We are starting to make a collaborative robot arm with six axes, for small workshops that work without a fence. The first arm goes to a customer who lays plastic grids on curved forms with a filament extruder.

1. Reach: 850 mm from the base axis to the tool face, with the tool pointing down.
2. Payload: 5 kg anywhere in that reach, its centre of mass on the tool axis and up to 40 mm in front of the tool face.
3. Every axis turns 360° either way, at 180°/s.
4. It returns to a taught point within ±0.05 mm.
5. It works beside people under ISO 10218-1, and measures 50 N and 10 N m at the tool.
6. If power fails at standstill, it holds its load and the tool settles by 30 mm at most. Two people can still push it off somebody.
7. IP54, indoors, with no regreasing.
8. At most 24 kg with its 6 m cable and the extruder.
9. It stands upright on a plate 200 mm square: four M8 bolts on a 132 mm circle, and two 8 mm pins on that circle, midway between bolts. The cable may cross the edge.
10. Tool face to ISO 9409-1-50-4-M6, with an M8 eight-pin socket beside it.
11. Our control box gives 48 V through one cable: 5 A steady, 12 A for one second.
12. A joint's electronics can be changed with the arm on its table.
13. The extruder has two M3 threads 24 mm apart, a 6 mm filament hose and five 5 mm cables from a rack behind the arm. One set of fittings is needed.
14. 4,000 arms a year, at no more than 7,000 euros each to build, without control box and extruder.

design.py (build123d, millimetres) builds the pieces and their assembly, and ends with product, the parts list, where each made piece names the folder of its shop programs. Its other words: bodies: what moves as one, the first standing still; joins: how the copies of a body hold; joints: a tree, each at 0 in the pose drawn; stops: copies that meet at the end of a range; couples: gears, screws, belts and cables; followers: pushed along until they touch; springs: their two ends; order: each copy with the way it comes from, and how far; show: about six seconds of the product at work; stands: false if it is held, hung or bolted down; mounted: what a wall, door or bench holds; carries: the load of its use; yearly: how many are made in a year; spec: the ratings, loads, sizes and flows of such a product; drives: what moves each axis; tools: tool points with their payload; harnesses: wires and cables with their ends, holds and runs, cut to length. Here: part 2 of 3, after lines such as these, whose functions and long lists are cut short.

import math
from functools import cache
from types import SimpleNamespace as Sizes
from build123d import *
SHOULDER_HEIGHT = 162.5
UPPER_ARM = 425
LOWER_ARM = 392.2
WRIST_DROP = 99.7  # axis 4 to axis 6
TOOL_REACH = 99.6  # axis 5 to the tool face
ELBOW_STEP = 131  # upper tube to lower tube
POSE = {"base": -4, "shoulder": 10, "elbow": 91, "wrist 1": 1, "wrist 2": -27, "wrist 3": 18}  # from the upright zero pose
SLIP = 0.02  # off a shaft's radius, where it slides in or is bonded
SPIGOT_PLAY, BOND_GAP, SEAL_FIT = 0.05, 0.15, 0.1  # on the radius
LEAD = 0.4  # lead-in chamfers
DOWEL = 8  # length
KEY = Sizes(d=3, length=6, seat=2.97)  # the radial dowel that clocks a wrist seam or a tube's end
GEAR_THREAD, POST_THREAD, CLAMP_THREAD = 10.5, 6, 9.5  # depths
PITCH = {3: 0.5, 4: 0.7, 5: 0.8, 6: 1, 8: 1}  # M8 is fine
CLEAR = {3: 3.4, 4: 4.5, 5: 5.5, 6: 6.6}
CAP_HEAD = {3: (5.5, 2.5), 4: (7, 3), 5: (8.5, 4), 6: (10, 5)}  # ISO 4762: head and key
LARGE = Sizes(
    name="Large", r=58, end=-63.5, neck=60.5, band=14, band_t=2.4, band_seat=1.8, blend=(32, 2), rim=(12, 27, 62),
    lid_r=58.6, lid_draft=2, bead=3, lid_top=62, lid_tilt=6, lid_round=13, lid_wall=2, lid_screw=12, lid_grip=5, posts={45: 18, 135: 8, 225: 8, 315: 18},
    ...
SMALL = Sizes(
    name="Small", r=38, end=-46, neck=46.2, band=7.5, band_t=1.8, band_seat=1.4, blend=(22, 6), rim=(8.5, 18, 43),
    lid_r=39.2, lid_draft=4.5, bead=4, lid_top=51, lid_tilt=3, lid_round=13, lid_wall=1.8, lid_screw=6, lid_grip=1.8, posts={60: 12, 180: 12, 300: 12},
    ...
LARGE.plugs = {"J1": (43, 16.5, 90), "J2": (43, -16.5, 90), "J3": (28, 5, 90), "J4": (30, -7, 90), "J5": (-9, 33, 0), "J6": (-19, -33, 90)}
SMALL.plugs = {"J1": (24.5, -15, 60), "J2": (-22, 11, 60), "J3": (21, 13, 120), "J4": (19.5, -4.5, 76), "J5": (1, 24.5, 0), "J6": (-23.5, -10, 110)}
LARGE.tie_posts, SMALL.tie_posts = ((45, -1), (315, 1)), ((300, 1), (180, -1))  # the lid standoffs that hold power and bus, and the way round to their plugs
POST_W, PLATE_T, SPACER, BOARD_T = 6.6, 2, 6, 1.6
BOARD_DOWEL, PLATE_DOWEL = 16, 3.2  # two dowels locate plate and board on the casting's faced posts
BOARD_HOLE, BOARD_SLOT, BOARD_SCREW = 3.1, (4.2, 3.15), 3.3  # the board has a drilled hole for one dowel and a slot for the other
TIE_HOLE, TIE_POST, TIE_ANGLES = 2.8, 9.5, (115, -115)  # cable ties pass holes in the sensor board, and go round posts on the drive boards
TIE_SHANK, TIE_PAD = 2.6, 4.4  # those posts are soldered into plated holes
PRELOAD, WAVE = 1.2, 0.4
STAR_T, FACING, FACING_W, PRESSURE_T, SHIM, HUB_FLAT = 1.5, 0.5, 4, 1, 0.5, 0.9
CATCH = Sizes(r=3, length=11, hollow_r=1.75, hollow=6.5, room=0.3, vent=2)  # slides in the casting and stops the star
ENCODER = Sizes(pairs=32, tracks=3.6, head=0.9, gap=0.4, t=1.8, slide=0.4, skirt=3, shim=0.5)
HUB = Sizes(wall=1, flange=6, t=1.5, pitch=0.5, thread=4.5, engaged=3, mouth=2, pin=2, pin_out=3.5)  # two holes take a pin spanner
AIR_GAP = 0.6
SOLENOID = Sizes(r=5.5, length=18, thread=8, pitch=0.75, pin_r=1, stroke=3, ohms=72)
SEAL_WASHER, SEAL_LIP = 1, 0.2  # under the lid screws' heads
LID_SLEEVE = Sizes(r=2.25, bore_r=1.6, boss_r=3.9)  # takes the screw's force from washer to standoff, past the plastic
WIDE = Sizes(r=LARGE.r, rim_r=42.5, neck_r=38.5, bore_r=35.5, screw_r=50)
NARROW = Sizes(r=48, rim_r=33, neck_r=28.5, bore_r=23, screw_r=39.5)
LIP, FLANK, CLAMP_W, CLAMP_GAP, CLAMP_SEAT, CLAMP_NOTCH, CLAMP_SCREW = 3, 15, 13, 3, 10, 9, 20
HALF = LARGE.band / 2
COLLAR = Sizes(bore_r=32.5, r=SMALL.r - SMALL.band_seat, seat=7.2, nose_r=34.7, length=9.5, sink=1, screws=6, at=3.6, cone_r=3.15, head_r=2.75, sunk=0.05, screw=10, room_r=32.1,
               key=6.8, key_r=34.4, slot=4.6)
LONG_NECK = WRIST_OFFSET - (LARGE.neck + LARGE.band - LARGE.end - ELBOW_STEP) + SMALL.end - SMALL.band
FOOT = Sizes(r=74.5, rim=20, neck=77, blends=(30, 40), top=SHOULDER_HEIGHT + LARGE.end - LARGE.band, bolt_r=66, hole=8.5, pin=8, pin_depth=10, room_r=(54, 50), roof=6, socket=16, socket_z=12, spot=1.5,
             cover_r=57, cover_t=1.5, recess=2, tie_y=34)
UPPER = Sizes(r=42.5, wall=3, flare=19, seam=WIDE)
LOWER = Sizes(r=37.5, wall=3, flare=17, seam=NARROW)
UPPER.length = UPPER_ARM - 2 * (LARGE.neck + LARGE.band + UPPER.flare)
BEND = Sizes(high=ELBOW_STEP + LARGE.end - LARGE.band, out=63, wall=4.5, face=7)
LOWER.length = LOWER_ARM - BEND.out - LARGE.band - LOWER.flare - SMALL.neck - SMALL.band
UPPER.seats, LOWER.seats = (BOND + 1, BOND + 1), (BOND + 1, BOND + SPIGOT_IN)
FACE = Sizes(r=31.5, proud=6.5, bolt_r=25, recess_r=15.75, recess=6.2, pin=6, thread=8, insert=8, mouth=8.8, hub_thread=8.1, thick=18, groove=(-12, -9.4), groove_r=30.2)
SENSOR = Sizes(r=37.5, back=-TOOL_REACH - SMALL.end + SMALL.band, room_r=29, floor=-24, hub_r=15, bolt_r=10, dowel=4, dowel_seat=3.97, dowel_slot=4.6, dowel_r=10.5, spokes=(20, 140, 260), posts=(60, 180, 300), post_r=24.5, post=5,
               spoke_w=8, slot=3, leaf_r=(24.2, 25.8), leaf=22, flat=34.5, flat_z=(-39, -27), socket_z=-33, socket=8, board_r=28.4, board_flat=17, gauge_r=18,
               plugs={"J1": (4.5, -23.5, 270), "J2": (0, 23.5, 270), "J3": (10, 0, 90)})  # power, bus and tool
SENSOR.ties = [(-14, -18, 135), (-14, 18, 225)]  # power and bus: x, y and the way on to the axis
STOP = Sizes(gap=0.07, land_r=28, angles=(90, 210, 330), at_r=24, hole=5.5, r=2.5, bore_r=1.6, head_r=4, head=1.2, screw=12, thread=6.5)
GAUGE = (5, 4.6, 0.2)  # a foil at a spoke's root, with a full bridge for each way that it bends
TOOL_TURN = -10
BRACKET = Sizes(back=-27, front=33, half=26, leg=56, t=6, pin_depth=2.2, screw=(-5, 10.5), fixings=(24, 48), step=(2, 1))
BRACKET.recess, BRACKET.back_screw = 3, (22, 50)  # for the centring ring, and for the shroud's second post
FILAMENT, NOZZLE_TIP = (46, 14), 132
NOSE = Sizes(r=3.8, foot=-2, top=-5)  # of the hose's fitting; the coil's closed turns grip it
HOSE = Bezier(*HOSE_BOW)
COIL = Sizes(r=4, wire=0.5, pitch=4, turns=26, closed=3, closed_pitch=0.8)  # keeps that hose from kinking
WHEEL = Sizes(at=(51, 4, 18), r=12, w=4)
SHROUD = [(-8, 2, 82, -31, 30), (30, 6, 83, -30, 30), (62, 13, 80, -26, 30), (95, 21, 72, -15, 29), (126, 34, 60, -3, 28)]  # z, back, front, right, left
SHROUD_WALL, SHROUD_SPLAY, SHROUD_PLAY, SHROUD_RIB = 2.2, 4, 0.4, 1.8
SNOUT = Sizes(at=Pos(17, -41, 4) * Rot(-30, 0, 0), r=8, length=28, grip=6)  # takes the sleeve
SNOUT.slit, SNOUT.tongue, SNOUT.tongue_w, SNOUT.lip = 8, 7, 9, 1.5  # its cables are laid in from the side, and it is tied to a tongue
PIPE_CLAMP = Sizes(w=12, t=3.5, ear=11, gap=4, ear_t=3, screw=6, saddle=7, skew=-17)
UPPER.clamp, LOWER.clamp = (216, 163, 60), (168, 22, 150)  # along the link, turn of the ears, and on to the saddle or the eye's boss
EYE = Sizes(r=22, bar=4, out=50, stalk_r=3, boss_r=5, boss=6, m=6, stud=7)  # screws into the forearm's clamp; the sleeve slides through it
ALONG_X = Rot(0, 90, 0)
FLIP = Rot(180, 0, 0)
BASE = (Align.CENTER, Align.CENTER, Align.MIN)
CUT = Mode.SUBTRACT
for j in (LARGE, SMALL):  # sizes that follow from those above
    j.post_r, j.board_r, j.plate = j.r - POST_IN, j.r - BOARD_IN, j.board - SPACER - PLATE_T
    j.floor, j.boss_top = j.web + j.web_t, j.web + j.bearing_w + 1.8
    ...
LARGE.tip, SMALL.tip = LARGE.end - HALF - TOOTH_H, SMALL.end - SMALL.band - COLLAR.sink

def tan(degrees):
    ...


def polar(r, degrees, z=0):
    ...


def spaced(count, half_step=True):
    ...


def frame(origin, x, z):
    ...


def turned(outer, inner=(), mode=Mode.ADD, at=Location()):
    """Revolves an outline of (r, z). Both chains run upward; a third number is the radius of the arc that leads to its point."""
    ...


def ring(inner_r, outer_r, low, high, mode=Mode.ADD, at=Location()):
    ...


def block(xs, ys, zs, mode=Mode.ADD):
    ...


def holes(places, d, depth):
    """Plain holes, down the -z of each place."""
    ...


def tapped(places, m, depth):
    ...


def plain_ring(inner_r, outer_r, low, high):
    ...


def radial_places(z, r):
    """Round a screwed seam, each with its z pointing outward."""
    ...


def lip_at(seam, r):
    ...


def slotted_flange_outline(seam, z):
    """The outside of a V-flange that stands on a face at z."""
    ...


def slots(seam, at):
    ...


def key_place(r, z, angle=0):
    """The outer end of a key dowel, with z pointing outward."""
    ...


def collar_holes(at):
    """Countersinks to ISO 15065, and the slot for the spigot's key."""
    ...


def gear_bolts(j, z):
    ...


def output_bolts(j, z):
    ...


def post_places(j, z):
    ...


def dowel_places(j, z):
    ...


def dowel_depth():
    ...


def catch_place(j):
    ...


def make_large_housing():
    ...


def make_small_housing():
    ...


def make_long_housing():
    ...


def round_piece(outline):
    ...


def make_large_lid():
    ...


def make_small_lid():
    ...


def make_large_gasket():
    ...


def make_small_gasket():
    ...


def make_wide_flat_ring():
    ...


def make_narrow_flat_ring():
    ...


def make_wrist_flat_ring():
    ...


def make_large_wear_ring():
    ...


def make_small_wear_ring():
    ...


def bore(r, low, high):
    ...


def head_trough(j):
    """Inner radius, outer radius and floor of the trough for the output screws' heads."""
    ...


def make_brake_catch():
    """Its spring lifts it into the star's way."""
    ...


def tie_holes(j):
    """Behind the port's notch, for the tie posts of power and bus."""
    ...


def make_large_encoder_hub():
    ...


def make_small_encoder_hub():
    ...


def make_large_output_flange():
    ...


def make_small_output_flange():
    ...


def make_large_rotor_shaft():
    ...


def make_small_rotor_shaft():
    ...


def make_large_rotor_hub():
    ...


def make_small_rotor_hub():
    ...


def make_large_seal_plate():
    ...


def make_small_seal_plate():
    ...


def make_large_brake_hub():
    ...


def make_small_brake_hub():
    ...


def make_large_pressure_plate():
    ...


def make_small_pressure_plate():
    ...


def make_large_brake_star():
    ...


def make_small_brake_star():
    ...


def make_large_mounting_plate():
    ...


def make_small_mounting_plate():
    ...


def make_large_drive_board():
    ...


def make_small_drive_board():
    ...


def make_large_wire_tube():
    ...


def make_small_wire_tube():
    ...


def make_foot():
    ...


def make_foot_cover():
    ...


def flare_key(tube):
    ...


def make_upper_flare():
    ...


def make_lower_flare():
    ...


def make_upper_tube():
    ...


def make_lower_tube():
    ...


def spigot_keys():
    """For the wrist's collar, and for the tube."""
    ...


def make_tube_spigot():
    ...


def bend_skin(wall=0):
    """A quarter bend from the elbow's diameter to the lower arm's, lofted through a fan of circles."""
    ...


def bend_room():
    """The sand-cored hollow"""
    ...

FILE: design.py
def make_elbow_counterpart():
    skin, room = bend_skin(), bend_room()
    with BuildPart() as part:
        add(skin)
        add(room, mode=CUT)
        for seam, z, at in ((WIDE, BEND.high, Location()), (NARROW, BEND.out, ALONG_X)):
            turned([(0, z), *slotted_flange_outline(seam, z), (0, z + HALF)], at=at)
            ring(0, seam.bore_r, z - BEND.face - 1, z + HALF, CUT, at)
            slots(seam, at * Pos(0, 0, z + HALF))
    return part.part


def clamp_outline(seam):
    r, mouth, root, half = seam.r - LARGE.band_seat, seam.neck_r + 0.7, seam.rim_r + 0.6, CLAMP_W / 2
    return ([(r, -half), (r, half)],
            [(mouth, -half), (mouth, -lip_at(seam, mouth)), (root, -lip_at(seam, root)), (root, lip_at(seam, root)), (mouth, lip_at(seam, mouth)), (mouth, half)])


def clamp_seat(seam):
    return Pos(seam.screw_r, CLAMP_SEAT, 0) * Rot(-90, 0, 0)


def clamp_half(seam):
    """One end takes a screw's head and the other its thread, so two alike make a ring"""
    with BuildPart() as part:
        turned(*clamp_outline(seam))
        block((-seam.r, seam.r), (-seam.r, CLAMP_GAP / 2), (-CLAMP_W, CLAMP_W), CUT)
        with BuildSketch(Plane(clamp_seat(seam) * Pos(8, 0, 0))):
            SlotCenterToCenter(16, CLAMP_NOTCH)
        extrude(amount=seam.r, mode=CUT)
        holes([clamp_seat(seam)], CLEAR[5], CLAMP_SEAT)
        tapped([Pos(-seam.screw_r, CLAMP_GAP / 2, 0) * Rot(90, 0, 0)], 5, CLAMP_THREAD)
    return part.part


def make_wide_clamp_half():
    return clamp_half(WIDE)


def make_narrow_clamp_half():
    return clamp_half(NARROW)


# ---------------------------------------------------------------- sensor flange; its face lies at z = 0 and the socket toward +x
def sensor_body_outline():
    s, mouth, front, gap_r = SENSOR, SENSOR.back - COLLAR.length, -FACE.proud, FACE.r + 0.3
    outer = [(COLLAR.nose_r, mouth), (COLLAR.nose_r, s.back - COLLAR.seat), (COLLAR.r, s.back - COLLAR.seat), (COLLAR.r, s.back), (s.r, s.back), (s.r, front - 2.5), (s.r - 2.5, front)]
    inner = [(COLLAR.bore_r + LEAD, mouth), (COLLAR.bore_r, mouth + LEAD), (COLLAR.bore_r, s.back + COLLAR.sink), (s.room_r, s.back + COLLAR.sink), (s.room_r, s.floor),
             (5, s.floor), (5, -FACE.thick - 1), (gap_r, -FACE.thick - 1), (gap_r, front - 1), (gap_r + LEAD, front)]
    return outer, inner


def sensor_bolts(z):
    return [Pos(polar(SENSOR.bolt_r, a, z)) * FLIP for a in spaced(4)]


def sensor_dowels():
    return [Pos(x, 0, -FACE.thick - 1) * FLIP for x in (-SENSOR.dowel_r, SENSOR.dowel_r)]


def sensor_posts(z):
    return [Rot(0, 0, a) * Pos(SENSOR.post_r, 0, z) * FLIP for a in SENSOR.posts]


def stop_places(z):
    return [Pos(polar(STOP.at_r, a, z)) * FLIP for a in STOP.angles]


def stop_bush_outline():
    """The underside of its head lies at z = 0. Its length is held to 0.01, as is the web's thickness."""
    s, low = STOP, SENSOR.floor + FACE.thick + 1 - 2 * STOP.gap
    return [(s.r - 0.1, low), (s.r, low + 0.3), (s.r, 0), (s.head_r, 0), (s.head_r, s.head)], [(s.bore_r, low), (s.bore_r, s.head)]


def make_stop_bush():
    return round_piece(stop_bush_outline())


def sensor_slots():
    """Centre lines, as (r, angle), of the two slots that go with each spoke: one from its side round the hub to the next spoke, and one behind
    the thin leaf that carries its outer end. Points of one radius are joined by an arc"""
    s, half, pitch = SENSOR, SENSOR.slot / 2, 360 / len(SENSOR.spokes)
    near, far, behind = s.hub_r + half, s.leaf_r[0] - half, s.leaf_r[1] + half
    a, b = (math.degrees(math.asin((s.spoke_w / 2 + half) / r)) for r in (far, near))
    side = [(far, s.leaf), (far, a), (near, b)]
    return [*side, *[(r, pitch - angle) for r, angle in reversed(side)]], [(behind, -s.leaf), (behind, s.leaf)]


def make_sensor_body():
    s = SENSOR
    with BuildPart() as part:
        turned(*sensor_body_outline())
        with BuildSketch(Plane.XY.offset(s.floor)):
            for turn, ((r0, a0), (r1, a1)) in [(turn, leg) for turn in s.spokes for line in sensor_slots() for leg in zip(line, line[1:])]:
                if r0 == r1:
                    SlotArc(Edge.make_circle(r0, Plane.XY, turn + min(a0, a1), turn + max(a0, a1)), s.slot)
                else:
                    start, end = Vector(polar(r0, turn + a0)), Vector(polar(r1, turn + a1))
                    SlotCenterPoint((start + end) / 2, end, s.slot)
        extrude(amount=6, mode=CUT)
        holes(sensor_bolts(s.floor), CLEAR[4], 6)
        holes(sensor_posts(s.floor), 3, 6)
        holes(stop_places(s.floor), STOP.hole, 6)
        holes([sensor_dowels()[0] * FLIP], s.dowel, 6)
        with BuildSketch(Plane(sensor_dowels()[1])):  # the second dowel only clocks the flange
            SlotOverall(s.dowel_slot, s.dowel)
        extrude(amount=6, mode=CUT)
        block((s.flat, s.r), (-s.r, s.r), s.flat_z, CUT)
        holes([Pos(s.flat, 0, s.socket_z) * ALONG_X], s.socket, 8)  # M8 x 0.5 panel socket
        collar_holes(Pos(0, 0, s.back) * FLIP)
    return part.part


def tool_flange_outline():
    f, (low, high) = FACE, FACE.groove
    hub_r, land = SENSOR.hub_r - 0.5, STOP.gap - f.thick - 1
    outer = [(hub_r, -f.thick - 1), (hub_r, land), (STOP.land_r, land), (STOP.land_r, -f.thick), (f.r - LEAD, -f.thick), (f.r, 1 - f.thick),
             (f.r, low), (f.groove_r, low), (f.groove_r, high), (f.r, high), (f.r, -0.8), (f.r - 0.8, 0)]
    return outer, [(0, -f.thick - 1), (0, -f.recess), (f.recess_r, -f.recess), (f.recess_r, -0.8), (f.recess_r + 0.8, 0)]


def tool_bolts():
    return [Pos(polar(FACE.bolt_r, a)) for a in spaced(4)]


def make_tool_flange():
    with BuildPart() as part:
        turned(*tool_flange_outline())
        tapped(tool_bolts(), FACE.insert, FACE.thread + 1.5)
        tapped(stop_places(STOP.gap - FACE.thick - 1), 3, STOP.thread)
        holes([Pos(FACE.bolt_r, 0, 0)], FACE.pin, FACE.recess)
        tapped(sensor_bolts(-FACE.thick - 1), 4, FACE.hub_thread)
        holes(sensor_dowels(), SENSOR.dowel_seat, DOWEL / 2 + 0.5)
        with PolarLocations(FACE.bolt_r, 4, 45), Locations((0, 0, -FACE.mouth / 2)):
            Cone(0, FACE.mouth / 2, FACE.mouth / 2, align=BASE, mode=CUT)
    return part.part


def gauge_nets(k):
    return ["+2V5", f"BEND{k}+", f"BEND{k}-", f"SHEAR{k}+", f"SHEAR{k}-", "GND"]


def sensor_tie_holes():
    return [Pos(x, y, BOARD_T) * Pos(polar(3, a + side)) for x, y, a in SENSOR.ties for side in (-90, 90)]


def make_sensor_board():
    """Its parts look toward the wrist"""
    with BuildPart() as part:
        Cylinder(SENSOR.board_r, BOARD_T, align=BASE)
        block((SENSOR.board_flat, 30), (-30, 30), (0, BOARD_T), CUT)
        holes([Pos(polar(SENSOR.post_r, a, BOARD_T)) for a in SENSOR.posts], BOARD_SCREW, BOARD_T)
        holes(sensor_tie_holes(), TIE_HOLE, BOARD_T)
    return part.part


# ---------------------------------------------------------------- extruder
def bracket_bolts(z):
    return [Pos(polar(FACE.bolt_r, a - TOOL_TURN, z)) for a in spaced(4)]


def make_extruder_bracket():
    b = BRACKET
    with BuildPart() as part:
        block((b.back, b.front), (-b.half, b.half), (0, b.t))
        block((b.front - b.t, b.front), (-b.half, b.half), (0, b.leg))
        block((b.front - b.step[0], b.front), (-b.half, b.half), (0, b.step[1]), CUT)
        holes(bracket_bolts(b.t), CLEAR[6], b.t)
        holes([Pos(polar(FACE.bolt_r, -TOOL_TURN)) * FLIP], FACE.pin + SLIP, b.pin_depth)
        ring(0, FACE.recess_r, 0, b.recess, CUT)
        holes([Pos(b.front, *b.back_screw) * ALONG_X], 3, b.t)
        holes([Pos(b.front, y, z) * ALONG_X for y, z in (b.screw, *[(FILAMENT[1], z) for z in b.fixings])], CLEAR[3], b.t)
    return part.part


def centring_ring_outline():
    """31.5 g6, in the recesses of tool flange and bracket, to ISO 9409-1"""
    r, low, top = FACE.recess_r - SLIP / 2, -FACE.recess, BRACKET.recess - 0.2
    return [(r - LEAD, low), (r, low + LEAD), (r, top - LEAD), (r - LEAD, top)], [(12.5, low), (12.5, top)]


def make_centring_ring():
    return round_piece(centring_ring_outline())


def back_screw_seat():
    return Pos(BRACKET.front - BRACKET.t - 4.5, *BRACKET.back_screw) * Rot(0, -90, 0)


def shroud_skin(wall=0):
    with BuildPart() as part:
        for z, back, front, right, left in SHROUD:
            splay = (front - back) * tan(SHROUD_SPLAY)
            with BuildSketch(Plane.XY.offset(z)) as section:
                Polygon((back + wall, right - splay + wall), (front - wall, right + wall), (front - wall, left - wall), (back + wall, left + splay - wall), align=None)
                fillet(section.vertices(), 3.5 - wall)
        loft()
    return part.part


def make_extruder_shroud():
    b, outside, middle, inside = BRACKET, *(shroud_skin(SHROUD_WALL * k / 2) for k in range(3))
    with BuildPart() as snout:
        ring(0, SNOUT.r + SHROUD_WALL, 0, SNOUT.length + 6, at=SNOUT.at)
        add(middle, mode=CUT)
        ring(0, SNOUT.r + SHROUD_WALL, 0, SNOUT.grip, at=SNOUT.at)
    with BuildPart() as tongue:
        r, end, lip = SNOUT.r + SHROUD_WALL, -SNOUT.tongue, SNOUT.lip
        turned([(0, end), (r + lip, end), (r + lip, end + lip), (r, end + lip), (r, 0), (0, 0)], at=SNOUT.at)
        with Locations(SNOUT.at * Pos(-r, 0, 0)):
            Box(r, SNOUT.tongue_w, 2 * SNOUT.length, mode=Mode.INTERSECT)
    with BuildPart() as brace:  # a second post in the corner of back and side, and a rib that lies on the bracket's leg
        y, z = b.back_screw
        block((0, b.front - b.t), (y - 4.8, 40), (z - 5, z + 5))
        block((0, b.front - b.t), (y - 1.5, y + 1.5), (b.t + 8, z))
        add(middle, mode=Mode.INTERSECT)
    with BuildPart() as part:
        add(outside)
        for side in (-1, 1):  # the cheeks stand proud of the front
            for z, _, front, right, left in SHROUD:
                with BuildSketch(Plane.XY.offset(z)), Locations((front - 0.8, (left if side > 0 else right) - side * (SHROUD_RIB - 0.4))):
                    Circle(SHROUD_RIB)
            loft()
        add(inside, mode=CUT)
        add(brace.part)
        ring(0, 3.1, 0, 20, CUT, back_screw_seat())
        holes([back_screw_seat()], CLEAR[3], b.t)
        split(bisect_by=Plane(Pos(45, 0, 6) * Rot(-6, -10, 0)))
        add(snout.part)
        add(tongue.part)
        ring(0, SNOUT.r, -10, SNOUT.length + 4, CUT, SNOUT.at)
        with Locations(SNOUT.at * Pos(0, SNOUT.r, 0)):
            Box(SNOUT.slit, 2 * SNOUT.r, SNOUT.length, mode=CUT)
        block((-5, 12), (-b.half - SHROUD_PLAY, b.half + SHROUD_PLAY), (-10, b.t + SHROUD_PLAY), CUT)  # fits round the bracket
        ring(0, FACE.r + 1, -10, SHROUD_PLAY, CUT)
        block((4.5, b.front - b.t), (b.screw[0] - 4, b.screw[0] + 4), (b.t + SHROUD_PLAY, b.t + 9))  # screw post
        holes([Pos(b.front - b.t, *b.screw) * ALONG_X], 2.3, 13)
        with BuildSketch(Plane.YZ.offset(52)):  # arch in front of the nozzle
            with Locations((FILAMENT[1] - 2, SHROUD[-1][0])):
                RectangleRounded(25, 44, 11)
        extrude(amount=30, mode=CUT)
    return part.part


def make_extruder_body():
    (x, y, z), front = WHEEL.at, BRACKET.front
    with BuildPart() as part:
        block((front, front + 43), (1, 26), (14, 58))
        fillet(part.edges().filter_by(Axis.Y), 3)
        block((x - WHEEL.r - 1, x + WHEEL.r + 1), (y - 2.5, y + 2.5), (0, z + WHEEL.r + 1), CUT)
        block((front + 20, front + 28), (11, 19), (9, 14))  # idler's latch, with its nose and eye
        block((front + 28, front + 31), (13, 17), (9, 12))
        holes([Pos(front + 24.5, 15, 13)], 2.5, 4)
        ring(0, 2.5, -3, 3, at=Pos(WHEEL.at) * Rot(90, 0, 0))
        holes([Pos(*FILAMENT, 58)], 2, 44)
        holes([Pos(front, FILAMENT[1], h) * Rot(0, -90, 0) for h in BRACKET.fixings], 3, 7)
    return part.part


def make_extruder_wheel():
    with BuildPart() as part:
        with BuildSketch():
            Circle(WHEEL.r)
            with PolarLocations(WHEEL.r, 36):
                Circle(0.6, mode=CUT)
            Circle(2.55, mode=CUT)
        extrude(amount=WHEEL.w / 2, both=True)
    return part.part


def make_extruder_motor():
    with BuildPart() as part:
        block((BRACKET.front + 0.5, BRACKET.front + 42.5), (-22, 1), (15, 57))  # NEMA 17
        chamfer(part.edges().filter_by(Axis.Y), 4)
    return part.part


def make_extruder_socket():
    with BuildPart() as part:
        block((53, 69), (-21, -15), (9, 15))
    return part.part


def make_extruder_fitting():
    with BuildPart() as part:
        with BuildSketch(Plane.XY.offset(3)):
            RegularPolygon(6, 6, major_radius=False)
        extrude(amount=6)
        turned([(NOSE.r, NOSE.top), (NOSE.r, NOSE.foot), (4.8, NOSE.foot), (4.8, -1), (4, -1), (4, 0), (5.6, 0), (5.6, 9), (4.8, 9), (4.8, 14)], [(0, NOSE.top), (0, 14)])
        with BuildSketch(Plane.XY.offset(10)):  # its plate
            Polygon((-11, -5.5), (6, -5.5), (6, 5.5), (1.5, 10), (-11, 10), align=None)
        extrude(amount=4)
        holes([Pos(0, 0, 14)], 2, 14 - NOSE.top)
    return part.part


def make_hose_coil():
    """Its closed turns stand on the fitting's nose, and its open ones follow the hose."""
    c, steps = COIL, 12
    centres = [Plane((*FILAMENT, NOSE.top + c.closed_pitch * (c.closed - k / steps)), (0, -1, 0), (0, 0, -1)) for k in range(c.closed * steps)]
    for share in (c.pitch * k / steps / HOSE.length for k in range(c.turns * steps + 1)):
        centres.append(Plane(HOSE @ share, (HOSE % share).cross(Vector(1, 0, 0)), HOSE % share))
    with BuildPart() as part:
        with BuildLine():
            helix = Spline(*[centre.from_local_coords(polar(c.r, 360 * k / steps)) for k, centre in enumerate(centres)])
        with BuildSketch(Plane(helix @ 0, z_dir=helix % 0)):
            Circle(c.wire / 2)
        sweep(path=helix, is_frenet=True)
    return part.part


def make_hot_end():
    """Finned sink, heat break, long heater block and nozzle"""
    fins = [p for z in range(58, 84, 3) for p in ((11, z), (11, z + 1.2), (5, z + 1.2), (5, z + 3))]
    with BuildPart() as part:
        turned([*fins, (2, 85), (2, 118), (4, 118), (4, 127), (0.7, NOZZLE_TIP)], [(0, 58), (0, NOZZLE_TIP)])
        block((-8, 8), (-10, 6), (90, 116))
        turned([(1, 58), (1, 128), (0.4, 129), (0.4, NOZZLE_TIP)], [(0, 58), (0, NOZZLE_TIP)], CUT)
    return part.part


def make_hot_end_fan():
    with BuildPart() as part:
        block((-15, 15), (-21, -11), (58.5, 88.5))
        fillet(part.edges().filter_by(Axis.Y), 3)
        ring(8, 14, 12, 21, CUT, Pos(0, 0, 73.5) * Rot(90, 0, 0))
    return part.part


def pipe_clamp(tube):
    c, r = PIPE_CLAMP, tube.r + PIPE_CLAMP.t
    with BuildPart() as part:
        Cylinder(r, c.w)
        fillet(part.edges().filter_by(GeomType.CIRCLE), 1.2)
        block((tube.r - 1, r + c.ear), (-c.gap / 2 - c.ear_t, c.gap / 2 + c.ear_t), (-4.5, 4.5))
        block((0, r + c.ear), (-c.gap / 2, c.gap / 2), (-c.w, c.w), CUT)
        with Locations(Rot(0, 0, tube.clamp[2]) * Pos(r, 0, 0)):
            if tube is UPPER:  # saddle for a cable tie
                with Locations(Pos(c.saddle / 2 - 1, 0, 0) * Rot(c.skew, 0, 0)):
                    Box(c.saddle + 2, 10, 8)
                    with Locations((1.5, 0, 0)):
                        Box(2.5, 12, 5, mode=CUT)
            else:
                with Locations(Pos(EYE.boss, 0, 0) * ALONG_X):
                    Cylinder(EYE.boss_r, EYE.boss + 1, align=(Align.CENTER, Align.CENTER, Align.MAX))
                    holes([Location()], EYE.m, EYE.stud + 1)
        Cylinder(tube.r, c.w, mode=CUT)
        holes([Pos(r + c.screw, 10, 0) * Rot(-90, 0, 0)], CLEAR[4], 20)
    return part.part


def make_sleeve_eye():
    """Its shoulder lies at z = 0"""
    centre = EYE.out - EYE.boss
    with BuildPart() as part:
        turned([(EYE.m / 2, -EYE.stud), (EYE.m / 2, 0), (EYE.boss_r, 0), (EYE.stalk_r, centre - EYE.r - EYE.bar)], [(0, -EYE.stud), (0, centre - EYE.r - EYE.bar)])
        with Locations(Pos(0, 0, centre) * ALONG_X):
            Torus(EYE.r + EYE.bar, EYE.bar)
    return part.part


# ---------------------------------------------------------------- bought parts of a joint
def flexspline(j):
    top = j.seat - j.seal_plate
    with BuildPart() as part:
        turned([(j.pitch_r, j.cam_low - 0.5), (j.pitch_r, top - 1.3), (j.roller_r, top - 1.3), (j.roller_r, top - j.hat), (j.gear_r - SLIP, top - j.hat), (j.gear_r - SLIP, top)],
               [(j.pitch_r - 0.6, j.cam_low - 0.5), (j.pitch_r - 0.6, top - 0.8), (j.roller_r, top - 0.8), (j.roller_r, top)])
        holes(gear_bolts(j, top), CLEAR[j.gear_m], j.hat)
    return part.part


def roller_track(j, play):
    z, r = j.ring_end + j.roller + 3, j.roller_r - play
    return [(r, z - j.roller), (r - j.roller, z), (r, z + j.roller)]


def outer_ring(j):
    top, r = j.seat - j.seal_plate - j.hat, j.gear_r - SLIP
    with BuildPart() as part:
        turned([(r, j.ring_end), (r, top)], [(j.roller_r, j.ring_end), *roller_track(j, 0), (j.roller_r, top)])
        holes(gear_bolts(j, top), CLEAR[j.gear_m], top - j.ring_end)
    return part.part


def output_ring(j):
    top, r, web, teeth_top = j.seat - j.seal_plate - j.hat - 1, j.roller_r - 0.06, j.output + j.output_web, j.cam_low + j.cam + 1
    with BuildPart() as part:
        turned([(r, j.output), *roller_track(j, 0.06), (r, top)],
               [(j.pilot_r + 0.6, j.output), (j.pilot_r, j.output + 0.6), (j.pilot_r, web - 1), (j.bearing_r - 1.5, web - 1), (j.bearing_r - 1.5, web),
                (j.pitch_r + 0.1, web), (j.pitch_r + 0.1, teeth_top), (j.pitch_r + 2, teeth_top), (j.pitch_r + 2, top)])
        holes(output_bolts(j, web + 1.5), j.output_m, j.output_web + 2)
    return part.part


def wave_generator(j):
    low, top, r = j.cam_low, j.cam_low + j.cam, j.pitch_r - 0.7
    with BuildPart() as part:
        turned([(r, low), (r, top)], [(j.cam_r, low), (j.cam_r, top - 0.6), (j.cam_r + 0.6, top)])
        for z in (low, top):
            ring(0.8 * r, 0.94 * r, z - 1.2, z + 1.2, CUT)
    return part.part


def stator(j):
    with BuildPart() as part:
        turned([(j.stator_r - SLIP, j.stack_low), (j.stator_r - SLIP, j.stack_top - 0.3), (j.stator_r - 0.3, j.stack_top)], [(j.gap_r, j.stack_low), (j.gap_r, j.stack_top)])
    return part.part


def windings(j):
    with BuildPart() as part:
        for low in (j.stack_low - j.winding, j.stack_top):
            ring(j.gap_r + 1.3, j.coil_r, low, low + j.winding)
        ends = part.edges().filter_by(GeomType.CIRCLE).group_by(Axis.Z)
        chamfer(ends[0] + ends[-1], 1)
    return part.part


def rotor(j):
    with BuildPart() as part:
        turned([(j.gap_r - AIR_GAP, j.stack_low - 2), (j.gap_r - AIR_GAP, j.stack_top + 2)], bore(j.rotor_bore_r, j.stack_low - 2, j.stack_top + 2))
    return part.part


def bearing_ring(bore_r, r, width, outer):
    parting = bore_r + 0.32 * (r - bore_r)
    with BuildPart() as part:
        ring(*((parting + 0.05, r) if outer else (bore_r, parting)), 0, width)
        chamfer(part.edges().filter_by(GeomType.CIRCLE).group_by(SortBy.RADIUS)[-1 if outer else 0], 0.3)
    return part.part


def snap_ring(j):
    with BuildPart() as part:
        ring(*j.snap_r, j.web - j.snap, j.web)
        block((0, j.r), (-2.5, 2.5), (0, j.web), CUT)
    return part.part

def clutch_washer(j):
    turns, strip, radii = 4, 0.4, (j.hub_r + 0.2, j.clutch_r - 1)
    rise = (j.clutch + WAVE - strip) / turns
    with BuildPart() as part:
        for k in range(turns):
            (r0, z0), (r1, z1) = ((radii[n % 2], n * rise) for n in (k, k + 1))
            turned([(r0, z0), (r1, z1), (r1, z1 + strip), (r0, z0 + strip)])
    return part.part


def shaft_seal(shaft_r, r, width):
    with BuildPart() as part:
        turned([(r - 0.3, 0), (r + SEAL_FIT, 0.4), (r + SEAL_FIT, width), (r - 0.9, width), (r - 0.9, 1), (shaft_r + 1.3, 1), (shaft_r + 1, width - 0.4)], [(shaft_r + 0.6, 0), (shaft_r, width - 1.2), (shaft_r, width - 0.4)])
    return part.part


def circlip(j):
    with BuildPart() as part:
        with BuildSketch():
            Circle(j.hub_r + 2.3)
            with Locations((j.hub_r + 1.3, 0)):
                RectangleRounded(4.5, 11, 1.5)
            Circle(j.groove_r, mode=CUT)
            with Locations((j.hub_r, 0)):
                Rectangle(10, 3.5, mode=CUT)
        extrude(amount=j.clip)
    return part.part


def motor_track(j):
    """Its skirt centres it on the brake hub; the tracks look up."""
    (inner_r, outer_r), r, back = j.ring_r, j.hub_r, j.ring_back
    low, top = back - ENCODER.skirt, back + ENCODER.t
    return round_piece(([(r + 1.2, low), (r + 1.2, back), (outer_r, back), (outer_r, top)], [(r + LEAD, low), (r, low + LEAD), (r, back), (inner_r, back), (inner_r, top)]))


def output_track(j):
    """The tracks look down."""
    return plain_ring(j.stem_r + HUB.wall, j.ring_r[1], j.ring_top - ENCODER.t, j.ring_top)


def grommet(j):
    """A slippery bell mouth in the encoder's hub, on which the wires' sleeves glide. It leaves the tube's whole bore free for the plugs."""
    r, way_r = j.stem_r - SLIP, j.tube_r - j.tube_wall
    return round_piece(([(way_r, -HUB.mouth), (r, -HUB.mouth), (r, 0), (r + 1.5, 0), (r + 1.5, 1.5), (way_r + 1.5, 1.5), (way_r, 0, -1.5)],))


def make_tie_post():
    shank_r, stem_r, rim_r, rim, low = TIE_SHANK / 2, 2, 2.6, TIE_POST - 1, -BOARD_T - 1
    return round_piece(([(shank_r, low), (shank_r, 0), (stem_r, 0), (stem_r, rim), (rim_r, rim), (rim_r, TIE_POST)], [(0, low), (0, TIE_POST)]))


def make_brake_solenoid():
    """Tubular, with a threaded nose; it seats on z = 0."""
    s = SOLENOID
    return round_piece(([(s.thread / 2, -PLATE_T), (s.thread / 2, 0), (s.r, 0), (s.r, s.length - 0.5), (s.r - 0.5, s.length)],
                        [(s.pin_r + 0.05, -PLATE_T), (s.pin_r + 0.05, 3), (3.3, 3), (3.3, 12 + s.stroke), (0, 12 + s.stroke), (0, s.length)]))


def make_brake_pin():
    """It only presses the catch down, and the star never reaches it."""
    s = SOLENOID
    low = -PLATE_T - s.stroke
    return round_piece(([(s.pin_r - 0.2, low), (s.pin_r, low + 0.2), (s.pin_r, 3), (3.2, 3), (3.2, 12)], [(0, low), (0, 12)]))


# ---------------------------------------------------------------- standard parts
def key_socket(across, top, depth):
    with BuildSketch(Plane.XY.offset(top)) as hexagon:
        RegularPolygon(across / 2, 6, major_radius=False)
    extrude(hexagon.sketch, -depth, mode=CUT)


def shank(m, length):
    return [(0, -length), (0.39 * m, -length), (m / 2, 0.12 * m - length)]


def cap_screw(m, length):
    head, key = CAP_HEAD[m]
    with BuildPart() as part:
        turned([*shank(m, length), (m / 2, 0), (head / 2, 0), (head / 2, 0.9 * m), (0.45 * head, m), (0, m)])
        key_socket(key, m, 0.55 * m)
    return part.part


def button_screw(length, d=3):
    with BuildPart() as part:
        turned([*shank(d, length), (d / 2, 0), (2.85, 0), (2.85, 0.25), (1.3, 1.65, -3), (0, 1.65)])
        key_socket(2, 1.65, 1.1)
    return part.part


def make_seam_screw():
    with BuildPart() as part:
        turned([*shank(3, COLLAR.screw), (1.5, 1.5 - COLLAR.cone_r), (COLLAR.head_r, COLLAR.head_r - COLLAR.cone_r), (COLLAR.head_r, 0), (0, 0)])
        key_socket(2.2, 0, 1)  # T10
    return part.part


def make_clamp_nut():
    with BuildPart() as part:
        with BuildSketch():
            RegularPolygon(3.5, 6, major_radius=False)
            Circle(2, mode=CUT)
        extrude(amount=3.2)
    return part.part


def standoff_depth(length):
    return min(length - 1, 8)


def standoff(length, stud=6):
    with BuildPart() as part:
        with BuildSketch():
            RegularPolygon(2.75, 6, major_radius=False, rotation=30)
        extrude(amount=length)
        ring(0, 1.5, -stud, 0)
        holes([Pos(0, 0, length)], 3, standoff_depth(length))
    return part.part


def make_thread_insert():
    """Its top lies just under the tool face."""
    r, low = FACE.insert / 2, -FACE.thread
    return round_piece(([(r - 0.5, low), (r, low + 0.5), (r, -LEAD)], [(3, low), (3, -2 * LEAD), (3 + LEAD, -LEAD)]))


def make_base_socket():
    r = FOOT.socket / 2
    return round_piece(([(r, -9), (r, 0), (10, 0), (10, 4), (8.5, 4), (8.5, 18)], [(0, -9), (0, 7), (7, 7), (7, 18)]))


def make_tool_socket():
    r = SENSOR.socket / 2
    return round_piece(([(r, -6), (r, 0), (5, 0), (5, 2), (4, 2), (4, 7)], [(0, -6), (0, 7)]))


def make_socket_cap():
    return round_piece(([(5, 2), (5, 7.5), (3, 9.5, -2)], [(4, 2), (4, 7.5), (0, 7.5), (0, 9.5)]))


def dowel(d, length=DOWEL):
    """ISO 8734 m6, half on each side of z = 0."""
    with BuildPart() as part:
        Cylinder(d / 2, length)
        chamfer(part.edges().filter_by(GeomType.CIRCLE), min(LEAD, d / 10))
    return part.part


def make_tie_mount():
    with BuildPart() as part:
        Box(19, 19, 1.5, align=BASE)
        Box(10, 8, 4.5, align=BASE)
        block((-6, 6), (-2, 2), (1.5, 3.2), CUT)
    return part.part


def make_strain_gauge():
    with BuildPart() as part:
        Box(*GAUGE, align=BASE)
    return part.part


def make_flange_seal():
    with BuildPart() as part:
        Torus(FACE.groove_r + 0.8, 1)
    return part.part


# ---------------------------------------------------------------- where everything stands
FOOT_AT = Rot(0, 0, -POSE["base"])
J1 = FOOT_AT * Pos(0, 0, SHOULDER_HEIGHT) * Rot(0, 0, 180 + POSE["base"])
J2 = J1 * frame((LARGE.neck + LARGE.band - LARGE.end, 0, 0), (0, 0, 1), (1, 0, 0)) * Rot(0, 0, -POSE["shoulder"])
J3 = J2 * Pos(UPPER_ARM, 0, 0) * Rot(0, 0, 180)
BEND_AT = J3 * Pos(0, 0, -ELBOW_STEP) * Rot(0, 0, 180 - POSE["elbow"])
J4 = BEND_AT * frame((LOWER_ARM, 0, 0), (-1, 0, 0), (0, 0, -1))
J5 = J4 * Rot(0, 0, POSE["wrist 1"]) * frame((0, 0, SMALL.end - SMALL.band - LONG_NECK), (0, 0, 1), (1, 0, 0))
J6 = J5 * Rot(0, 0, POSE["wrist 2"]) * frame((0, 0, -WRIST_DROP), (0, 0, 1), (0, -1, 0))
FACE_AT = J6 * Rot(0, 0, POSE["wrist 3"]) * frame((0, 0, -TOOL_REACH), (-1, 0, 0), (0, 0, -1))
TOOL_AT = FACE_AT * Rot(0, 0, TOOL_TURN)


def port(at, x):
    return at * ALONG_X * Pos(0, 0, x)


# A seam's z points from the slotted flange or the collar toward the teeth or the spigot.
WIDE.at = [FOOT_AT * Pos(0, 0, FOOT.top + HALF), *[port(at, LARGE.neck + HALF) for at in (J1, J2, J3)], BEND_AT * Pos(0, 0, BEND.high + HALF)]
NARROW.at = [port(BEND_AT, BEND.out + HALF)]
SCREWED = [port(J4, SMALL.neck), port(J5, LONG_NECK), port(J6, SMALL.neck), FACE_AT * Pos(0, 0, SENSOR.back) * FLIP]
LARGE.at, SMALL.at = [J1, J2, J3], [J4, J5, J6]
LARGE.outputs = [WIDE.at[k] * Pos(0, 0, HALF - LARGE.end) for k in (0, 1, 4)]
SMALL.outputs = [at * Pos(0, 0, SMALL.band - SMALL.end) for at in SCREWED[1:]]
UPPER.clamp_at, LOWER.clamp_at = (port(at, t.clamp[0]) * Rot(0, 0, 180 - t.clamp[1]) for at, t in ((J2, UPPER), (BEND_AT, LOWER)))
BASE_SOCKET_AT = FOOT_AT * Pos(0, FOOT.r - FOOT.spot, FOOT.socket_z) * Rot(-90, 0, 0)
TOOL_SOCKET_AT = FACE_AT * Pos(SENSOR.flat, 0, SENSOR.socket_z) * ALONG_X
SENSOR_BOARD_AT = FACE_AT * Pos(0, 0, SENSOR.floor - SENSOR.post) * FLIP
HALVES = [Location(), Rot(0, 0, 180)]
SPIGOT_AT = SCREWED[0] * Pos(0, 0, -COLLAR.sink)
# Key dowels, and what each is pressed into
KEYS = [(WIDE.at[2] * flare_key(UPPER), "Upper flare-1"), (WIDE.at[3] * flare_key(UPPER), "Upper flare-2"), (NARROW.at[0] * flare_key(LOWER), "Lower flare-1"),
        *[(SPIGOT_AT * p, "Tube spigot-1") for p in spigot_keys()], *[(SCREWED[n] * key_place(COLLAR.key_r, COLLAR.key), f"Small output flange-{n}") for n in (1, 2, 3)]]
SPRING_ENDS = (-CATCH.length - CATCH.room, CATCH.hollow - CATCH.length)


def copies(piece, frames, places=(Location(),)):
    return [at * place * piece for at in frames for place in places]


def lifted(*heights):
    return [Pos(0, 0, z) for z in heights]


def solenoid_place(j):
    return Pos(polar(j.pin_r, j.pin_angle, j.plate + PLATE_T))


def lid_seats(j, lift=0):
    return [Pos(polar(j.post_r, a, z + lift)) for a, z in j.seats.items()]


def lid_posts(j, length):
    return [p for p, h in zip(post_places(j, j.board + BOARD_T), j.posts.values()) if h == length]


def ear(tube, side):
    c = PIPE_CLAMP
    return tube.clamp_at * Pos(tube.r + c.t + c.screw, side * (c.gap / 2 + c.ear_t), 0) * Rot(-90 * side, 0, 0)


def on_clamp(tube, out):
    return tube.clamp_at * Rot(0, 0, tube.clamp[2]) * Pos(tube.r + PIPE_CLAMP.t + out, 0, 0)


EYE_AT = on_clamp(LOWER, EYE.boss) * ALONG_X

if __name__ == "__main__":
    L, S = LARGE, SMALL
    assembly = Compound(children=[
        FOOT_AT * make_foot(),  # Foot-1
        FOOT_AT * Pos(0, 0, FOOT.recess - FOOT.cover_t) * make_foot_cover(),  # Foot cover-1
        FOOT_AT * Pos(0, FOOT.tie_y, FOOT.recess) * make_tie_mount(),  # Tie mount-1
        BASE_SOCKET_AT * make_base_socket(),  # Base socket-1
        *copies(make_large_housing(), L.at),  # Large housing
        *copies(make_small_housing(), (J4, J6)),  # Small housing
        J5 * make_long_housing(),  # Long housing-1
        *copies(make_upper_flare(), WIDE.at[2:4]),  # Upper flare
        WIDE.at[2] * Pos(0, 0, HALF + UPPER.flare) * make_upper_tube(),  # Upper tube-1
        BEND_AT * make_elbow_counterpart(),  # Elbow counterpart-1
        NARROW.at[0] * make_lower_flare(),  # Lower flare-1
        NARROW.at[0] * Pos(0, 0, HALF + LOWER.flare) * make_lower_tube(),  # Lower tube-1
        SPIGOT_AT * make_tube_spigot(),  # Tube spigot-1
        *copies(dowel(KEY.d, KEY.length), [at for at, _ in KEYS], lifted(-KEY.length / 2)),  # Key dowel
        *copies(make_wide_clamp_half(), WIDE.at, HALVES),  # Wide clamp half
        *copies(make_narrow_clamp_half(), NARROW.at, HALVES),  # Narrow clamp half
        *copies(cap_screw(5, CLAMP_SCREW), [at * half * clamp_seat(s) for s in (WIDE, NARROW) for at in s.at for half in HALVES]),  # Clamp screw
        *copies(make_wide_flat_ring(), WIDE.at, lifted(-HALF)),  # Wide flat ring
        *copies(make_narrow_flat_ring(), NARROW.at, lifted(-HALF)),  # Narrow flat ring
        *copies(make_wrist_flat_ring(), SCREWED),  # Wrist flat ring
        *copies(make_seam_screw(), SCREWED, radial_places(COLLAR.at, COLLAR.r - COLLAR.sunk)),  # Seam screw
        *copies(make_large_lid(), L.at),  # Large lid
        *copies(plain_ring(LID_SLEEVE.bore_r, LID_SLEEVE.r, -L.lid_grip, 0), L.at, lid_seats(L)),  # Large lid sleeve
        *copies(make_large_gasket(), L.at),  # Large gasket
        *copies(button_screw(L.lid_screw), L.at, lid_seats(L, SEAL_WASHER)),  # Large lid screw
        *copies(make_large_wear_ring(), L.at),  # Large wear ring
        *copies(stator(L), L.at),  # Large stator
        *copies(windings(L), L.at),  # Large windings
        *copies(rotor(L), L.at),  # Large rotor
        *copies(make_large_rotor_hub(), L.at),  # Large rotor hub
        *copies(make_large_rotor_shaft(), L.at),  # Large rotor shaft
        *copies(bearing_ring(L.shaft_r, L.bearing_r, L.bearing_w, False), L.at, lifted(L.output, L.web)),  # Large bearing inner ring
        *copies(bearing_ring(L.shaft_r, L.bearing_r, L.bearing_w, True), L.at, lifted(L.output, L.web)),  # Large bearing outer ring
        *copies(snap_ring(L), L.at),  # Large snap ring
        *copies(plain_ring(L.front_seal[0], L.bearing_r - 0.2, -PRELOAD, WAVE), L.at, lifted(L.output)),  # Large preload washer
        *copies(shaft_seal(L.shaft_r, *L.front_seal), L.at, lifted(L.shaft_end)),  # Large front seal
        *copies(shaft_seal(L.land_r, *L.rear_seal), L.at, [Pos(0, 0, L.seat) * FLIP]),  # Large rear seal
        *copies(make_large_seal_plate(), L.at),  # Large seal plate
        *copies(wave_generator(L), L.at),  # Large wave generator
        *copies(flexspline(L), L.at),  # Large flexspline
        *copies(outer_ring(L), L.at),  # Large roller ring
        *copies(output_ring(L), L.outputs),  # Large circular spline
        *copies(cap_screw(L.gear_m, L.gear_screw), L.at, [p * FLIP for p in gear_bolts(L, L.ring_end)]),  # Large gear screw
        *copies(make_large_output_flange(), L.outputs),  # Large output flange
        *copies(cap_screw(L.output_m, L.output_screw), L.outputs, [p * FLIP for p in output_bolts(L, head_trough(L)[2])]),  # Large output screw
        *copies(make_large_wire_tube(), L.at),  # Large wire tube
        *copies(bearing_ring(L.stem_r, *L.tube_bearing, False), L.at, lifted(L.stem)),  # Large tube bearing inner ring
        *copies(bearing_ring(L.stem_r, *L.tube_bearing, True), L.at, lifted(L.stem)),  # Large tube bearing outer ring
        *copies(make_large_brake_hub(), L.at),  # Large brake hub
        *copies(make_large_brake_star(), L.at, [Pos(0, 0, L.star) * Rot(0, 0, L.pin_angle + 45)]),  # Large brake star
        *copies(plain_ring(L.hub_r + 0.1, L.clutch_r, 0, FACING), L.at, lifted(L.star + STAR_T, L.star - FACING)),  # Large clutch facing
        *copies(make_large_pressure_plate(), L.at, lifted(L.pressure)),  # Large pressure plate
        *copies(clutch_washer(L), L.at[:2], lifted(L.shim + SHIM)),  # Large clutch washer
        J3 * Pos(0, 0, L.shim + SHIM) * clutch_washer(L),  # Elbow clutch washer-1
        *copies(plain_ring(L.hub_r, L.shim_r, 0, SHIM), L.at, lifted(L.shim)),  # Large clutch shim
        *copies(circlip(L), L.at, lifted(L.shim - L.clip)),  # Large circlip
        *copies(motor_track(L), L.at),  # Large motor encoder ring
        *copies(output_track(L), L.at),  # Large output encoder ring
        *copies(make_large_mounting_plate(), L.at, lifted(L.plate)),  # Large mounting plate
        *copies(make_large_drive_board(), L.at, lifted(L.board)),  # Large drive board
        *copies(plain_ring(L.stem_r, L.stem_r + 0.9, 0, ENCODER.shim), L.at, lifted(L.bearing_top)),  # Large encoder shim
        *copies(make_large_encoder_hub(), L.at),  # Large encoder hub
        *copies(grommet(L), L.at, lifted(L.crown)),  # Large grommet
        *copies(make_small_lid(), S.at),  # Small lid
        *copies(plain_ring(LID_SLEEVE.bore_r, LID_SLEEVE.r, -S.lid_grip, 0), S.at, lid_seats(S)),  # Small lid sleeve
        *copies(make_small_gasket(), S.at),  # Small gasket
        *copies(button_screw(S.lid_screw), S.at, lid_seats(S, SEAL_WASHER)),  # Small lid screw
        *copies(make_small_wear_ring(), S.at),  # Small wear ring
        *copies(stator(S), S.at),  # Small stator
        *copies(windings(S), S.at),  # Small windings
        *copies(rotor(S), S.at),  # Small rotor
        *copies(make_small_rotor_hub(), S.at),  # Small rotor hub
        *copies(make_small_rotor_shaft(), S.at),  # Small rotor shaft
        *copies(bearing_ring(S.shaft_r, S.bearing_r, S.bearing_w, False), S.at, lifted(S.output, S.web)),  # Small bearing inner ring
        *copies(bearing_ring(S.shaft_r, S.bearing_r, S.bearing_w, True), S.at, lifted(S.output, S.web)),  # Small bearing outer ring
        *copies(snap_ring(S), S.at),  # Small snap ring
        *copies(plain_ring(S.front_seal[0], S.bearing_r - 0.2, -PRELOAD, WAVE), S.at, lifted(S.output)),  # Small preload washer
        *copies(shaft_seal(S.shaft_r, *S.front_seal), S.at, lifted(S.shaft_end)),  # Small front seal
        *copies(shaft_seal(S.land_r, *S.rear_seal), S.at, [Pos(0, 0, S.seat) * FLIP]),  # Small rear seal
        *copies(make_small_seal_plate(), S.at),  # Small seal plate
        *copies(wave_generator(S), S.at),  # Small wave generator
        *copies(flexspline(S), S.at),  # Small flexspline
        *copies(outer_ring(S), S.at),  # Small roller ring
        *copies(output_ring(S), S.outputs),  # Small circular spline
        *copies(cap_screw(S.gear_m, S.gear_screw), S.at, [p * FLIP for p in gear_bolts(S, S.ring_end)]),  # Small gear screw
        *copies(make_small_output_flange(), S.outputs),  # Small output flange
        *copies(cap_screw(S.output_m, S.output_screw), S.outputs, [p * FLIP for p in output_bolts(S, head_trough(S)[2])]),  # Small output screw
        *copies(make_small_wire_tube(), S.at),  # Small wire tube
        *copies(bearing_ring(S.stem_r, *S.tube_bearing, False), S.at, lifted(S.stem)),  # Small tube bearing inner ring
        *copies(bearing_ring(S.stem_r, *S.tube_bearing, True), S.at, lifted(S.stem)),  # Small tube bearing outer ring
        *copies(make_small_brake_hub(), S.at),  # Small brake hub
        *copies(make_small_brake_star(), S.at, [Pos(0, 0, S.star) * Rot(0, 0, S.pin_angle + 45)]),  # Small brake star
        *copies(plain_ring(S.hub_r + 0.1, S.clutch_r, 0, FACING), S.at, lifted(S.star + STAR_T, S.star - FACING)),  # Small clutch facing
        *copies(make_small_pressure_plate(), S.at, lifted(S.pressure)),  # Small pressure plate
        *copies(clutch_washer(S), S.at, lifted(S.shim + SHIM)),  # Small clutch washer
        *copies(plain_ring(S.hub_r, S.shim_r, 0, SHIM), S.at, lifted(S.shim)),  # Small clutch shim
        *copies(circlip(S), S.at, lifted(S.shim - S.clip)),  # Small circlip
        *copies(motor_track(S), S.at),  # Small motor encoder ring
        *copies(output_track(S), S.at),  # Small output encoder ring
        *copies(make_small_mounting_plate(), S.at, lifted(S.plate)),  # Small mounting plate
        *copies(make_small_drive_board(), S.at, lifted(S.board)),  # Small drive board
        *copies(plain_ring(S.stem_r, S.stem_r + 0.9, 0, ENCODER.shim), S.at, lifted(S.bearing_top)),  # Small encoder shim
        *copies(make_small_encoder_hub(), S.at),  # Small encoder hub
        *copies(grommet(S), S.at, lifted(S.crown)),  # Small grommet
        *copies(plain_ring(1.5 - SEAL_LIP, 3.15, -SEAL_LIP, SEAL_WASHER), [at * p for j in (L, S) for at in j.at for p in lid_seats(j)]),  # Lid screw seal
        *copies(make_brake_solenoid(), [at * solenoid_place(j) for j in (L, S) for at in j.at]),  # Brake solenoid
        *copies(make_brake_pin(), [at * solenoid_place(j) for j in (L, S) for at in j.at]),  # Brake pin
        *copies(make_brake_catch(), [at * catch_place(j) for j in (L, S) for at in j.at]),  # Brake catch
        *copies(plain_ring(1.35, 1.6, *SPRING_ENDS), [at * catch_place(j) for j in (L, S) for at in j.at]),  # Brake spring
        *copies(dowel(KEY.d, BOARD_DOWEL), [at * p for j in (L, S) for at in j.at for p in dowel_places(j, j.plate - dowel_depth() + BOARD_DOWEL / 2)]),  # Board dowel
        *copies(make_tie_post(), [at * Pos(0, 0, j.board) * p for j in (L, S) for at in j.at for p in tie_holes(j)]),  # Tie post
        *copies(standoff(SPACER), [at * p for j in (L, S) for at in j.at for p in post_places(j, j.plate + PLATE_T)]),  # Board standoff
        *copies(standoff(L.posts[135]), L.at, lid_posts(L, L.posts[135])),  # Short lid standoff
        *copies(standoff(L.posts[45]), L.at, lid_posts(L, L.posts[45])),  # Tall lid standoff
        *copies(standoff(S.posts[60]), S.at, lid_posts(S, S.posts[60])),  # Small lid standoff
        FACE_AT * make_sensor_body(),  # Sensor body-1
        FACE_AT * make_tool_flange(),  # Tool flange-1
        FACE_AT * Pos(0, 0, sum(FACE.groove) / 2) * make_flange_seal(),  # Flange seal-1
        *copies(dowel(SENSOR.dowel), [FACE_AT], sensor_dowels()),  # Sensor dowel
        FACE_AT * Pos(FACE.bolt_r, 0, DOWEL / 2 - FACE.recess) * dowel(FACE.pin),  # Tool dowel-1
        *copies(cap_screw(4, 12), [FACE_AT], sensor_bolts(SENSOR.floor)),  # Sensor screw
        *copies(make_stop_bush(), [FACE_AT], stop_places(SENSOR.floor - STOP.gap)),  # Stop bush
        *copies(button_screw(STOP.screw), [FACE_AT], stop_places(SENSOR.floor - STOP.gap - STOP.head)),  # Stop screw
        *copies(make_thread_insert(), [FACE_AT], tool_bolts()),  # Thread insert
        *copies(standoff(SENSOR.post, 4), [FACE_AT], sensor_posts(SENSOR.floor)),  # Sensor standoff
        *copies(make_strain_gauge(), [FACE_AT * Rot(0, 0, a) for a in SENSOR.spokes], [Pos(SENSOR.gauge_r, 0, SENSOR.floor) * FLIP]),  # Strain gauge
        SENSOR_BOARD_AT * make_sensor_board(),  # Sensor board-1
        *copies(button_screw(5), [FACE_AT], sensor_posts(SENSOR.floor - SENSOR.post - BOARD_T)),  # Sensor board screw
        TOOL_SOCKET_AT * make_tool_socket(),  # Tool socket-1
        TOOL_SOCKET_AT * make_socket_cap(),  # Socket cap-1
        TOOL_AT * make_centring_ring(),  # Centring ring-1
        TOOL_AT * make_extruder_bracket(),  # Extruder bracket-1
        *copies(cap_screw(6, 12), [TOOL_AT], bracket_bolts(BRACKET.t)),  # Tool screw
        TOOL_AT * make_extruder_body(),  # Extruder body-1
        TOOL_AT * make_extruder_motor(),  # Extruder motor-1
        TOOL_AT * make_extruder_socket(),  # Extruder socket-1
        TOOL_AT * Pos(WHEEL.at) * Rot(90, 0, 0) * make_extruder_wheel(),  # Extruder wheel-1
        TOOL_AT * Pos(*FILAMENT, 0) * make_extruder_fitting(),  # Extruder fitting-1
        TOOL_AT * make_hose_coil(),  # Hose coil-1
        TOOL_AT * Pos(*FILAMENT, 0) * make_hot_end(),  # Hot end-1
        TOOL_AT * Pos(*FILAMENT, 0) * make_hot_end_fan(),  # Hot end fan-1
        *copies(cap_screw(3, 12), [TOOL_AT], [Pos(BRACKET.front - BRACKET.t, FILAMENT[1], z) * Rot(0, -90, 0) for z in BRACKET.fixings]),  # Extruder screw
        TOOL_AT * make_extruder_shroud(),  # Extruder shroud-1
        TOOL_AT * Pos(BRACKET.front, *BRACKET.screw) * ALONG_X * button_screw(16, 2.9),  # Shroud screw-1
        TOOL_AT * back_screw_seat() * cap_screw(3, 10),  # Shroud back screw-1
        UPPER.clamp_at * pipe_clamp(UPPER),  # Upper sleeve clamp-1
        LOWER.clamp_at * pipe_clamp(LOWER),  # Lower sleeve clamp-1
        EYE_AT * make_sleeve_eye(),  # Sleeve eye-1
        *copies(cap_screw(4, 16), [ear(t, -1) for t in (UPPER, LOWER)]),  # Sleeve clamp screw
        *copies(make_clamp_nut(), [ear(t, 1) for t in (UPPER, LOWER)]),  # Sleeve clamp nut
    ])


# ---------------------------------------------------------------- pieces
def point(at, *p):
    return [round(v, 3) for v in (at * Pos(*p)).position]


def way(at, *p):
    return [round(v, 6) for v in (at * Pos(*p)).position - at.position]


def made(material, finish, *names):
    return {n: {"folder": n.lower().replace(" ", "_"), "material": material, "finish": finish} for n in names}


def both(*names):
    return [f"{j.name} {n}" for n in names for j in (LARGE, SMALL)]


def bought(what, material, finish, grams, **more):
    return {"bought": what, "material": material, "finish": finish, "grams": grams, **more}


def thread(male, d, low, high, pitch=None, x=0, y=0):
    return {"male": male, "d": d, "pitch": pitch or PITCH[d], "from": [x, y, low], "to": [x, y, high]}


def bought_standoff(length, stud=6):
    return bought(f"male-female hexagon standoff M3 x {length} + {stud}, 5.5 across flats, brass", "brass", "brass", round(0.2 * length + 0.2, 1),
                  threads=[thread(True, 3, 0, -stud), thread(False, 3, length, length - standoff_depth(length))])


GREY, BLUE, BRIGHT = "#74726f paint", "#a3cbe6 plastic", "aluminium"
SOLENOID_UNIT = f"tubular push solenoid 12 V 2 W, {SOLENOID.ohms} ohms, {2 * SOLENOID.r:g} x {SOLENOID.length}, stroke {SOLENOID.stroke}, starts with 1.5 N on a 48 V pulse at 5% duty"
EXTRUDER_UNIT = "geared direct extruder 3 to 1 for 1.75 filament, with NEMA 17 stepper 1 A, hot end 24 V 40 W, thermistor and fan 24 V 1 W"
pieces = {
    **made("aluminium A356", BRIGHT, "Foot"),
    **made("aluminium A356", GREY, "Elbow counterpart"),
    **made("aluminium A380", GREY, "Large housing", "Small housing", "Long housing"),
    **made("aluminium 6061-T6", BRIGHT, "Upper flare", "Lower flare", "Upper tube", "Lower tube", "Tube spigot", "Extruder bracket", "Centring ring", *both("rotor hub", "seal plate", "wire tube")),
    **made("aluminium 7075-T6", BRIGHT, "Wide clamp half", "Narrow clamp half", "Sensor body", "Tool flange", *both("output flange")),
    **made("alloy steel 42CrMo4", "bright steel", "Brake catch", *both("rotor shaft")),
    **made("free-cutting steel 11SMnPb30", "bright steel", "Stop bush", *both("brake hub", "encoder hub")),
    **made("alloy steel 42CrMo4", "blackened steel", *both("brake star")),
    **made("steel DC01", "bright steel", *both("pressure plate")),
    **made("aluminium 5052-H32", BRIGHT, "Foot cover", *both("mounting plate")),
    **made("FR4", "green", "Sensor board", *both("drive board")),
    **made("PP", BLUE, *both("lid")),
    **made("rubber NBR", "black rubber", "Wide flat ring", "Narrow flat ring", "Wrist flat ring"),
    **made("silicone", "black rubber", *both("gasket")),
    **made("PTFE", "white plastic", *both("wear ring")),
    **made("ABS", "#1b1b1d plastic", "Extruder shroud"),
    "Base socket": bought("panel socket M17, 4 pins, 14 A 60 V, M16 x 1.5, with potted leads", "brass", "nickel", 30, threads=[thread(True, FOOT.socket, 0, -9, 1.5)]),
    "Tool socket": bought("panel socket M8, 8 pins, 1.5 A 30 V", "brass", "nickel", 5, threads=[thread(True, 8, 0, -6, 0.5), thread(True, 8, 2, 7, 1)]),
    "Strain gauge": bought("foil strain gauge, two full bridges of 350 ohms, matched to aluminium, with six leads", "polyimide", "#b9822e plastic", 0.02),
    "Sensor dowel": bought(f"dowel pin ISO 8734 {SENSOR.dowel} m6 x {DOWEL}", "hardened steel", "bright steel", 0.8),
    "Tool dowel": bought(f"dowel pin ISO 8734 {FACE.pin} m6 x {DOWEL}", "hardened steel", "bright steel", 1.8),
    "Key dowel": bought(f"dowel pin ISO 8734 {KEY.d} m6 x {KEY.length}", "hardened steel", "bright steel", 0.3),
    "Board dowel": bought(f"dowel pin ISO 8734 {KEY.d} m6 x {BOARD_DOWEL}", "hardened steel", "bright steel", 0.9),
    "Tie post": bought(f"solder-in turret pin 4 x {TIE_POST}, tail {TIE_SHANK}, tinned", "brass", "nickel", 1.2),
    "Tie mount": bought("self-adhesive cable tie mount 19 x 19", "PA6", "white plastic", 0.8),
    "Lid screw seal": bought("bonded sealing washer M3, NBR", "rubber NBR", "stainless steel", 0.1),
    "Thread insert": bought(f"solid thread insert M6 in M{FACE.insert} x {PITCH[FACE.insert]}, precoated with threadlocker", "stainless steel 303", "stainless steel", 1.3,
                            threads=[thread(True, FACE.insert, -LEAD, -FACE.thread), thread(False, 6, -LEAD, -FACE.thread)]),
    "Socket cap": bought("screw cap for an M8 socket", "PA6", "#b4b4b2 plastic", 0.4, threads=[thread(False, 8, 2, 7.5, 1)]),
    "Flange seal": bought("O-ring 60 x 2, NBR", "rubber NBR", "black rubber", 0.8),
    "Seam screw": bought(f"countersunk screw ISO 14581 M3x{COLLAR.screw}, T10", "steel", "zinc steel", 0.6, threads=[thread(True, 3, -1.7, -COLLAR.screw)]),
    "Brake solenoid": bought(SOLENOID_UNIT, "steel", "zinc steel", 10, threads=[thread(True, SOLENOID.thread, 0, -PLATE_T, SOLENOID.pitch)]),
    "Brake pin": bought(SOLENOID_UNIT, "steel", "bright steel", 2.4),
    "Brake spring": bought("compression spring, wire 0.25, 3.2 across, free length 13, 0.13 N/mm", "spring steel", "steel", 0.05),
    "Board standoff": bought_standoff(SPACER), "Sensor standoff": bought_standoff(SENSOR.post, 4),
    "Short lid standoff": bought_standoff(LARGE.posts[135]), "Tall lid standoff": bought_standoff(LARGE.posts[45]), "Small lid standoff": bought_standoff(SMALL.posts[60]),
    "Extruder body": bought(EXTRUDER_UNIT, "aluminium", "black paint", 75, threads=[
        {"male": False, "d": 3, "pitch": 0.5, "from": [BRACKET.front, FILAMENT[1], z], "to": [BRACKET.front + 7, FILAMENT[1], z]} for z in BRACKET.fixings]),
    "Extruder motor": bought(EXTRUDER_UNIT, "steel", "#3a3a3c paint", 140),
    "Extruder socket": bought(EXTRUDER_UNIT, "PA6", "white plastic", 1),
    "Extruder wheel": bought(EXTRUDER_UNIT, "acetal (POM)", "#c0201e plastic", 5),
    "Extruder fitting": bought(EXTRUDER_UNIT, "brass", "nickel", 9),
    "Hose coil": bought(f"kink-guard spring for a 6 mm hose, wire {COIL.wire}, {2 * COIL.r + COIL.wire:g} across, {COIL.turns * COIL.pitch} long, one end closed", "stainless steel 304", "stainless steel", 1),
    "Hot end": bought(EXTRUDER_UNIT, "aluminium", BRIGHT, 45),
    "Hot end fan": bought(EXTRUDER_UNIT, "PBT-GF30", "black plastic", 8),
    "Upper sleeve clamp": bought("hinged pipe clamp 85 with a cable tie saddle", "PA6", "black plastic", 16),
    "Lower sleeve clamp": bought(f"hinged pipe clamp 75 with an M{EYE.m} boss", "PA6", "black plastic", 13, threads=[
        {"male": False, "d": EYE.m, "pitch": PITCH[EYE.m], **{end: point(LOWER.clamp_at.inverse() * EYE_AT, 0, 0, z) for end, z in (("from", 0), ("to", -EYE.stud - 1))}}]),

    "Sleeve eye": bought(f"guide eye {2 * EYE.r} for a sliding hose, with an M{EYE.m} stud, precoated with threadlocker", "PA6", "black plastic", 11, threads=[thread(True, EYE.m, 0, -EYE.stud)]),
    **{name: {"bought": what} for name, what in {
        "Clamp screw": f"ISO4762 M5x{CLAMP_SCREW}", "Sensor screw": "ISO4762 M4x12", "Sensor board screw": "ISO7380 M3x5", "Stop screw": f"ISO7380 M3x{STOP.screw}", "Tool screw": "ISO4762 M6x12", "Extruder screw": "ISO4762 M3x12",
        "Shroud screw": "TAPPING 2.9x16", "Shroud back screw": "ISO4762 M3x10", "Sleeve clamp screw": "ISO4762 M4x16", "Sleeve clamp nut": "ISO4032 M4"}.items()}}
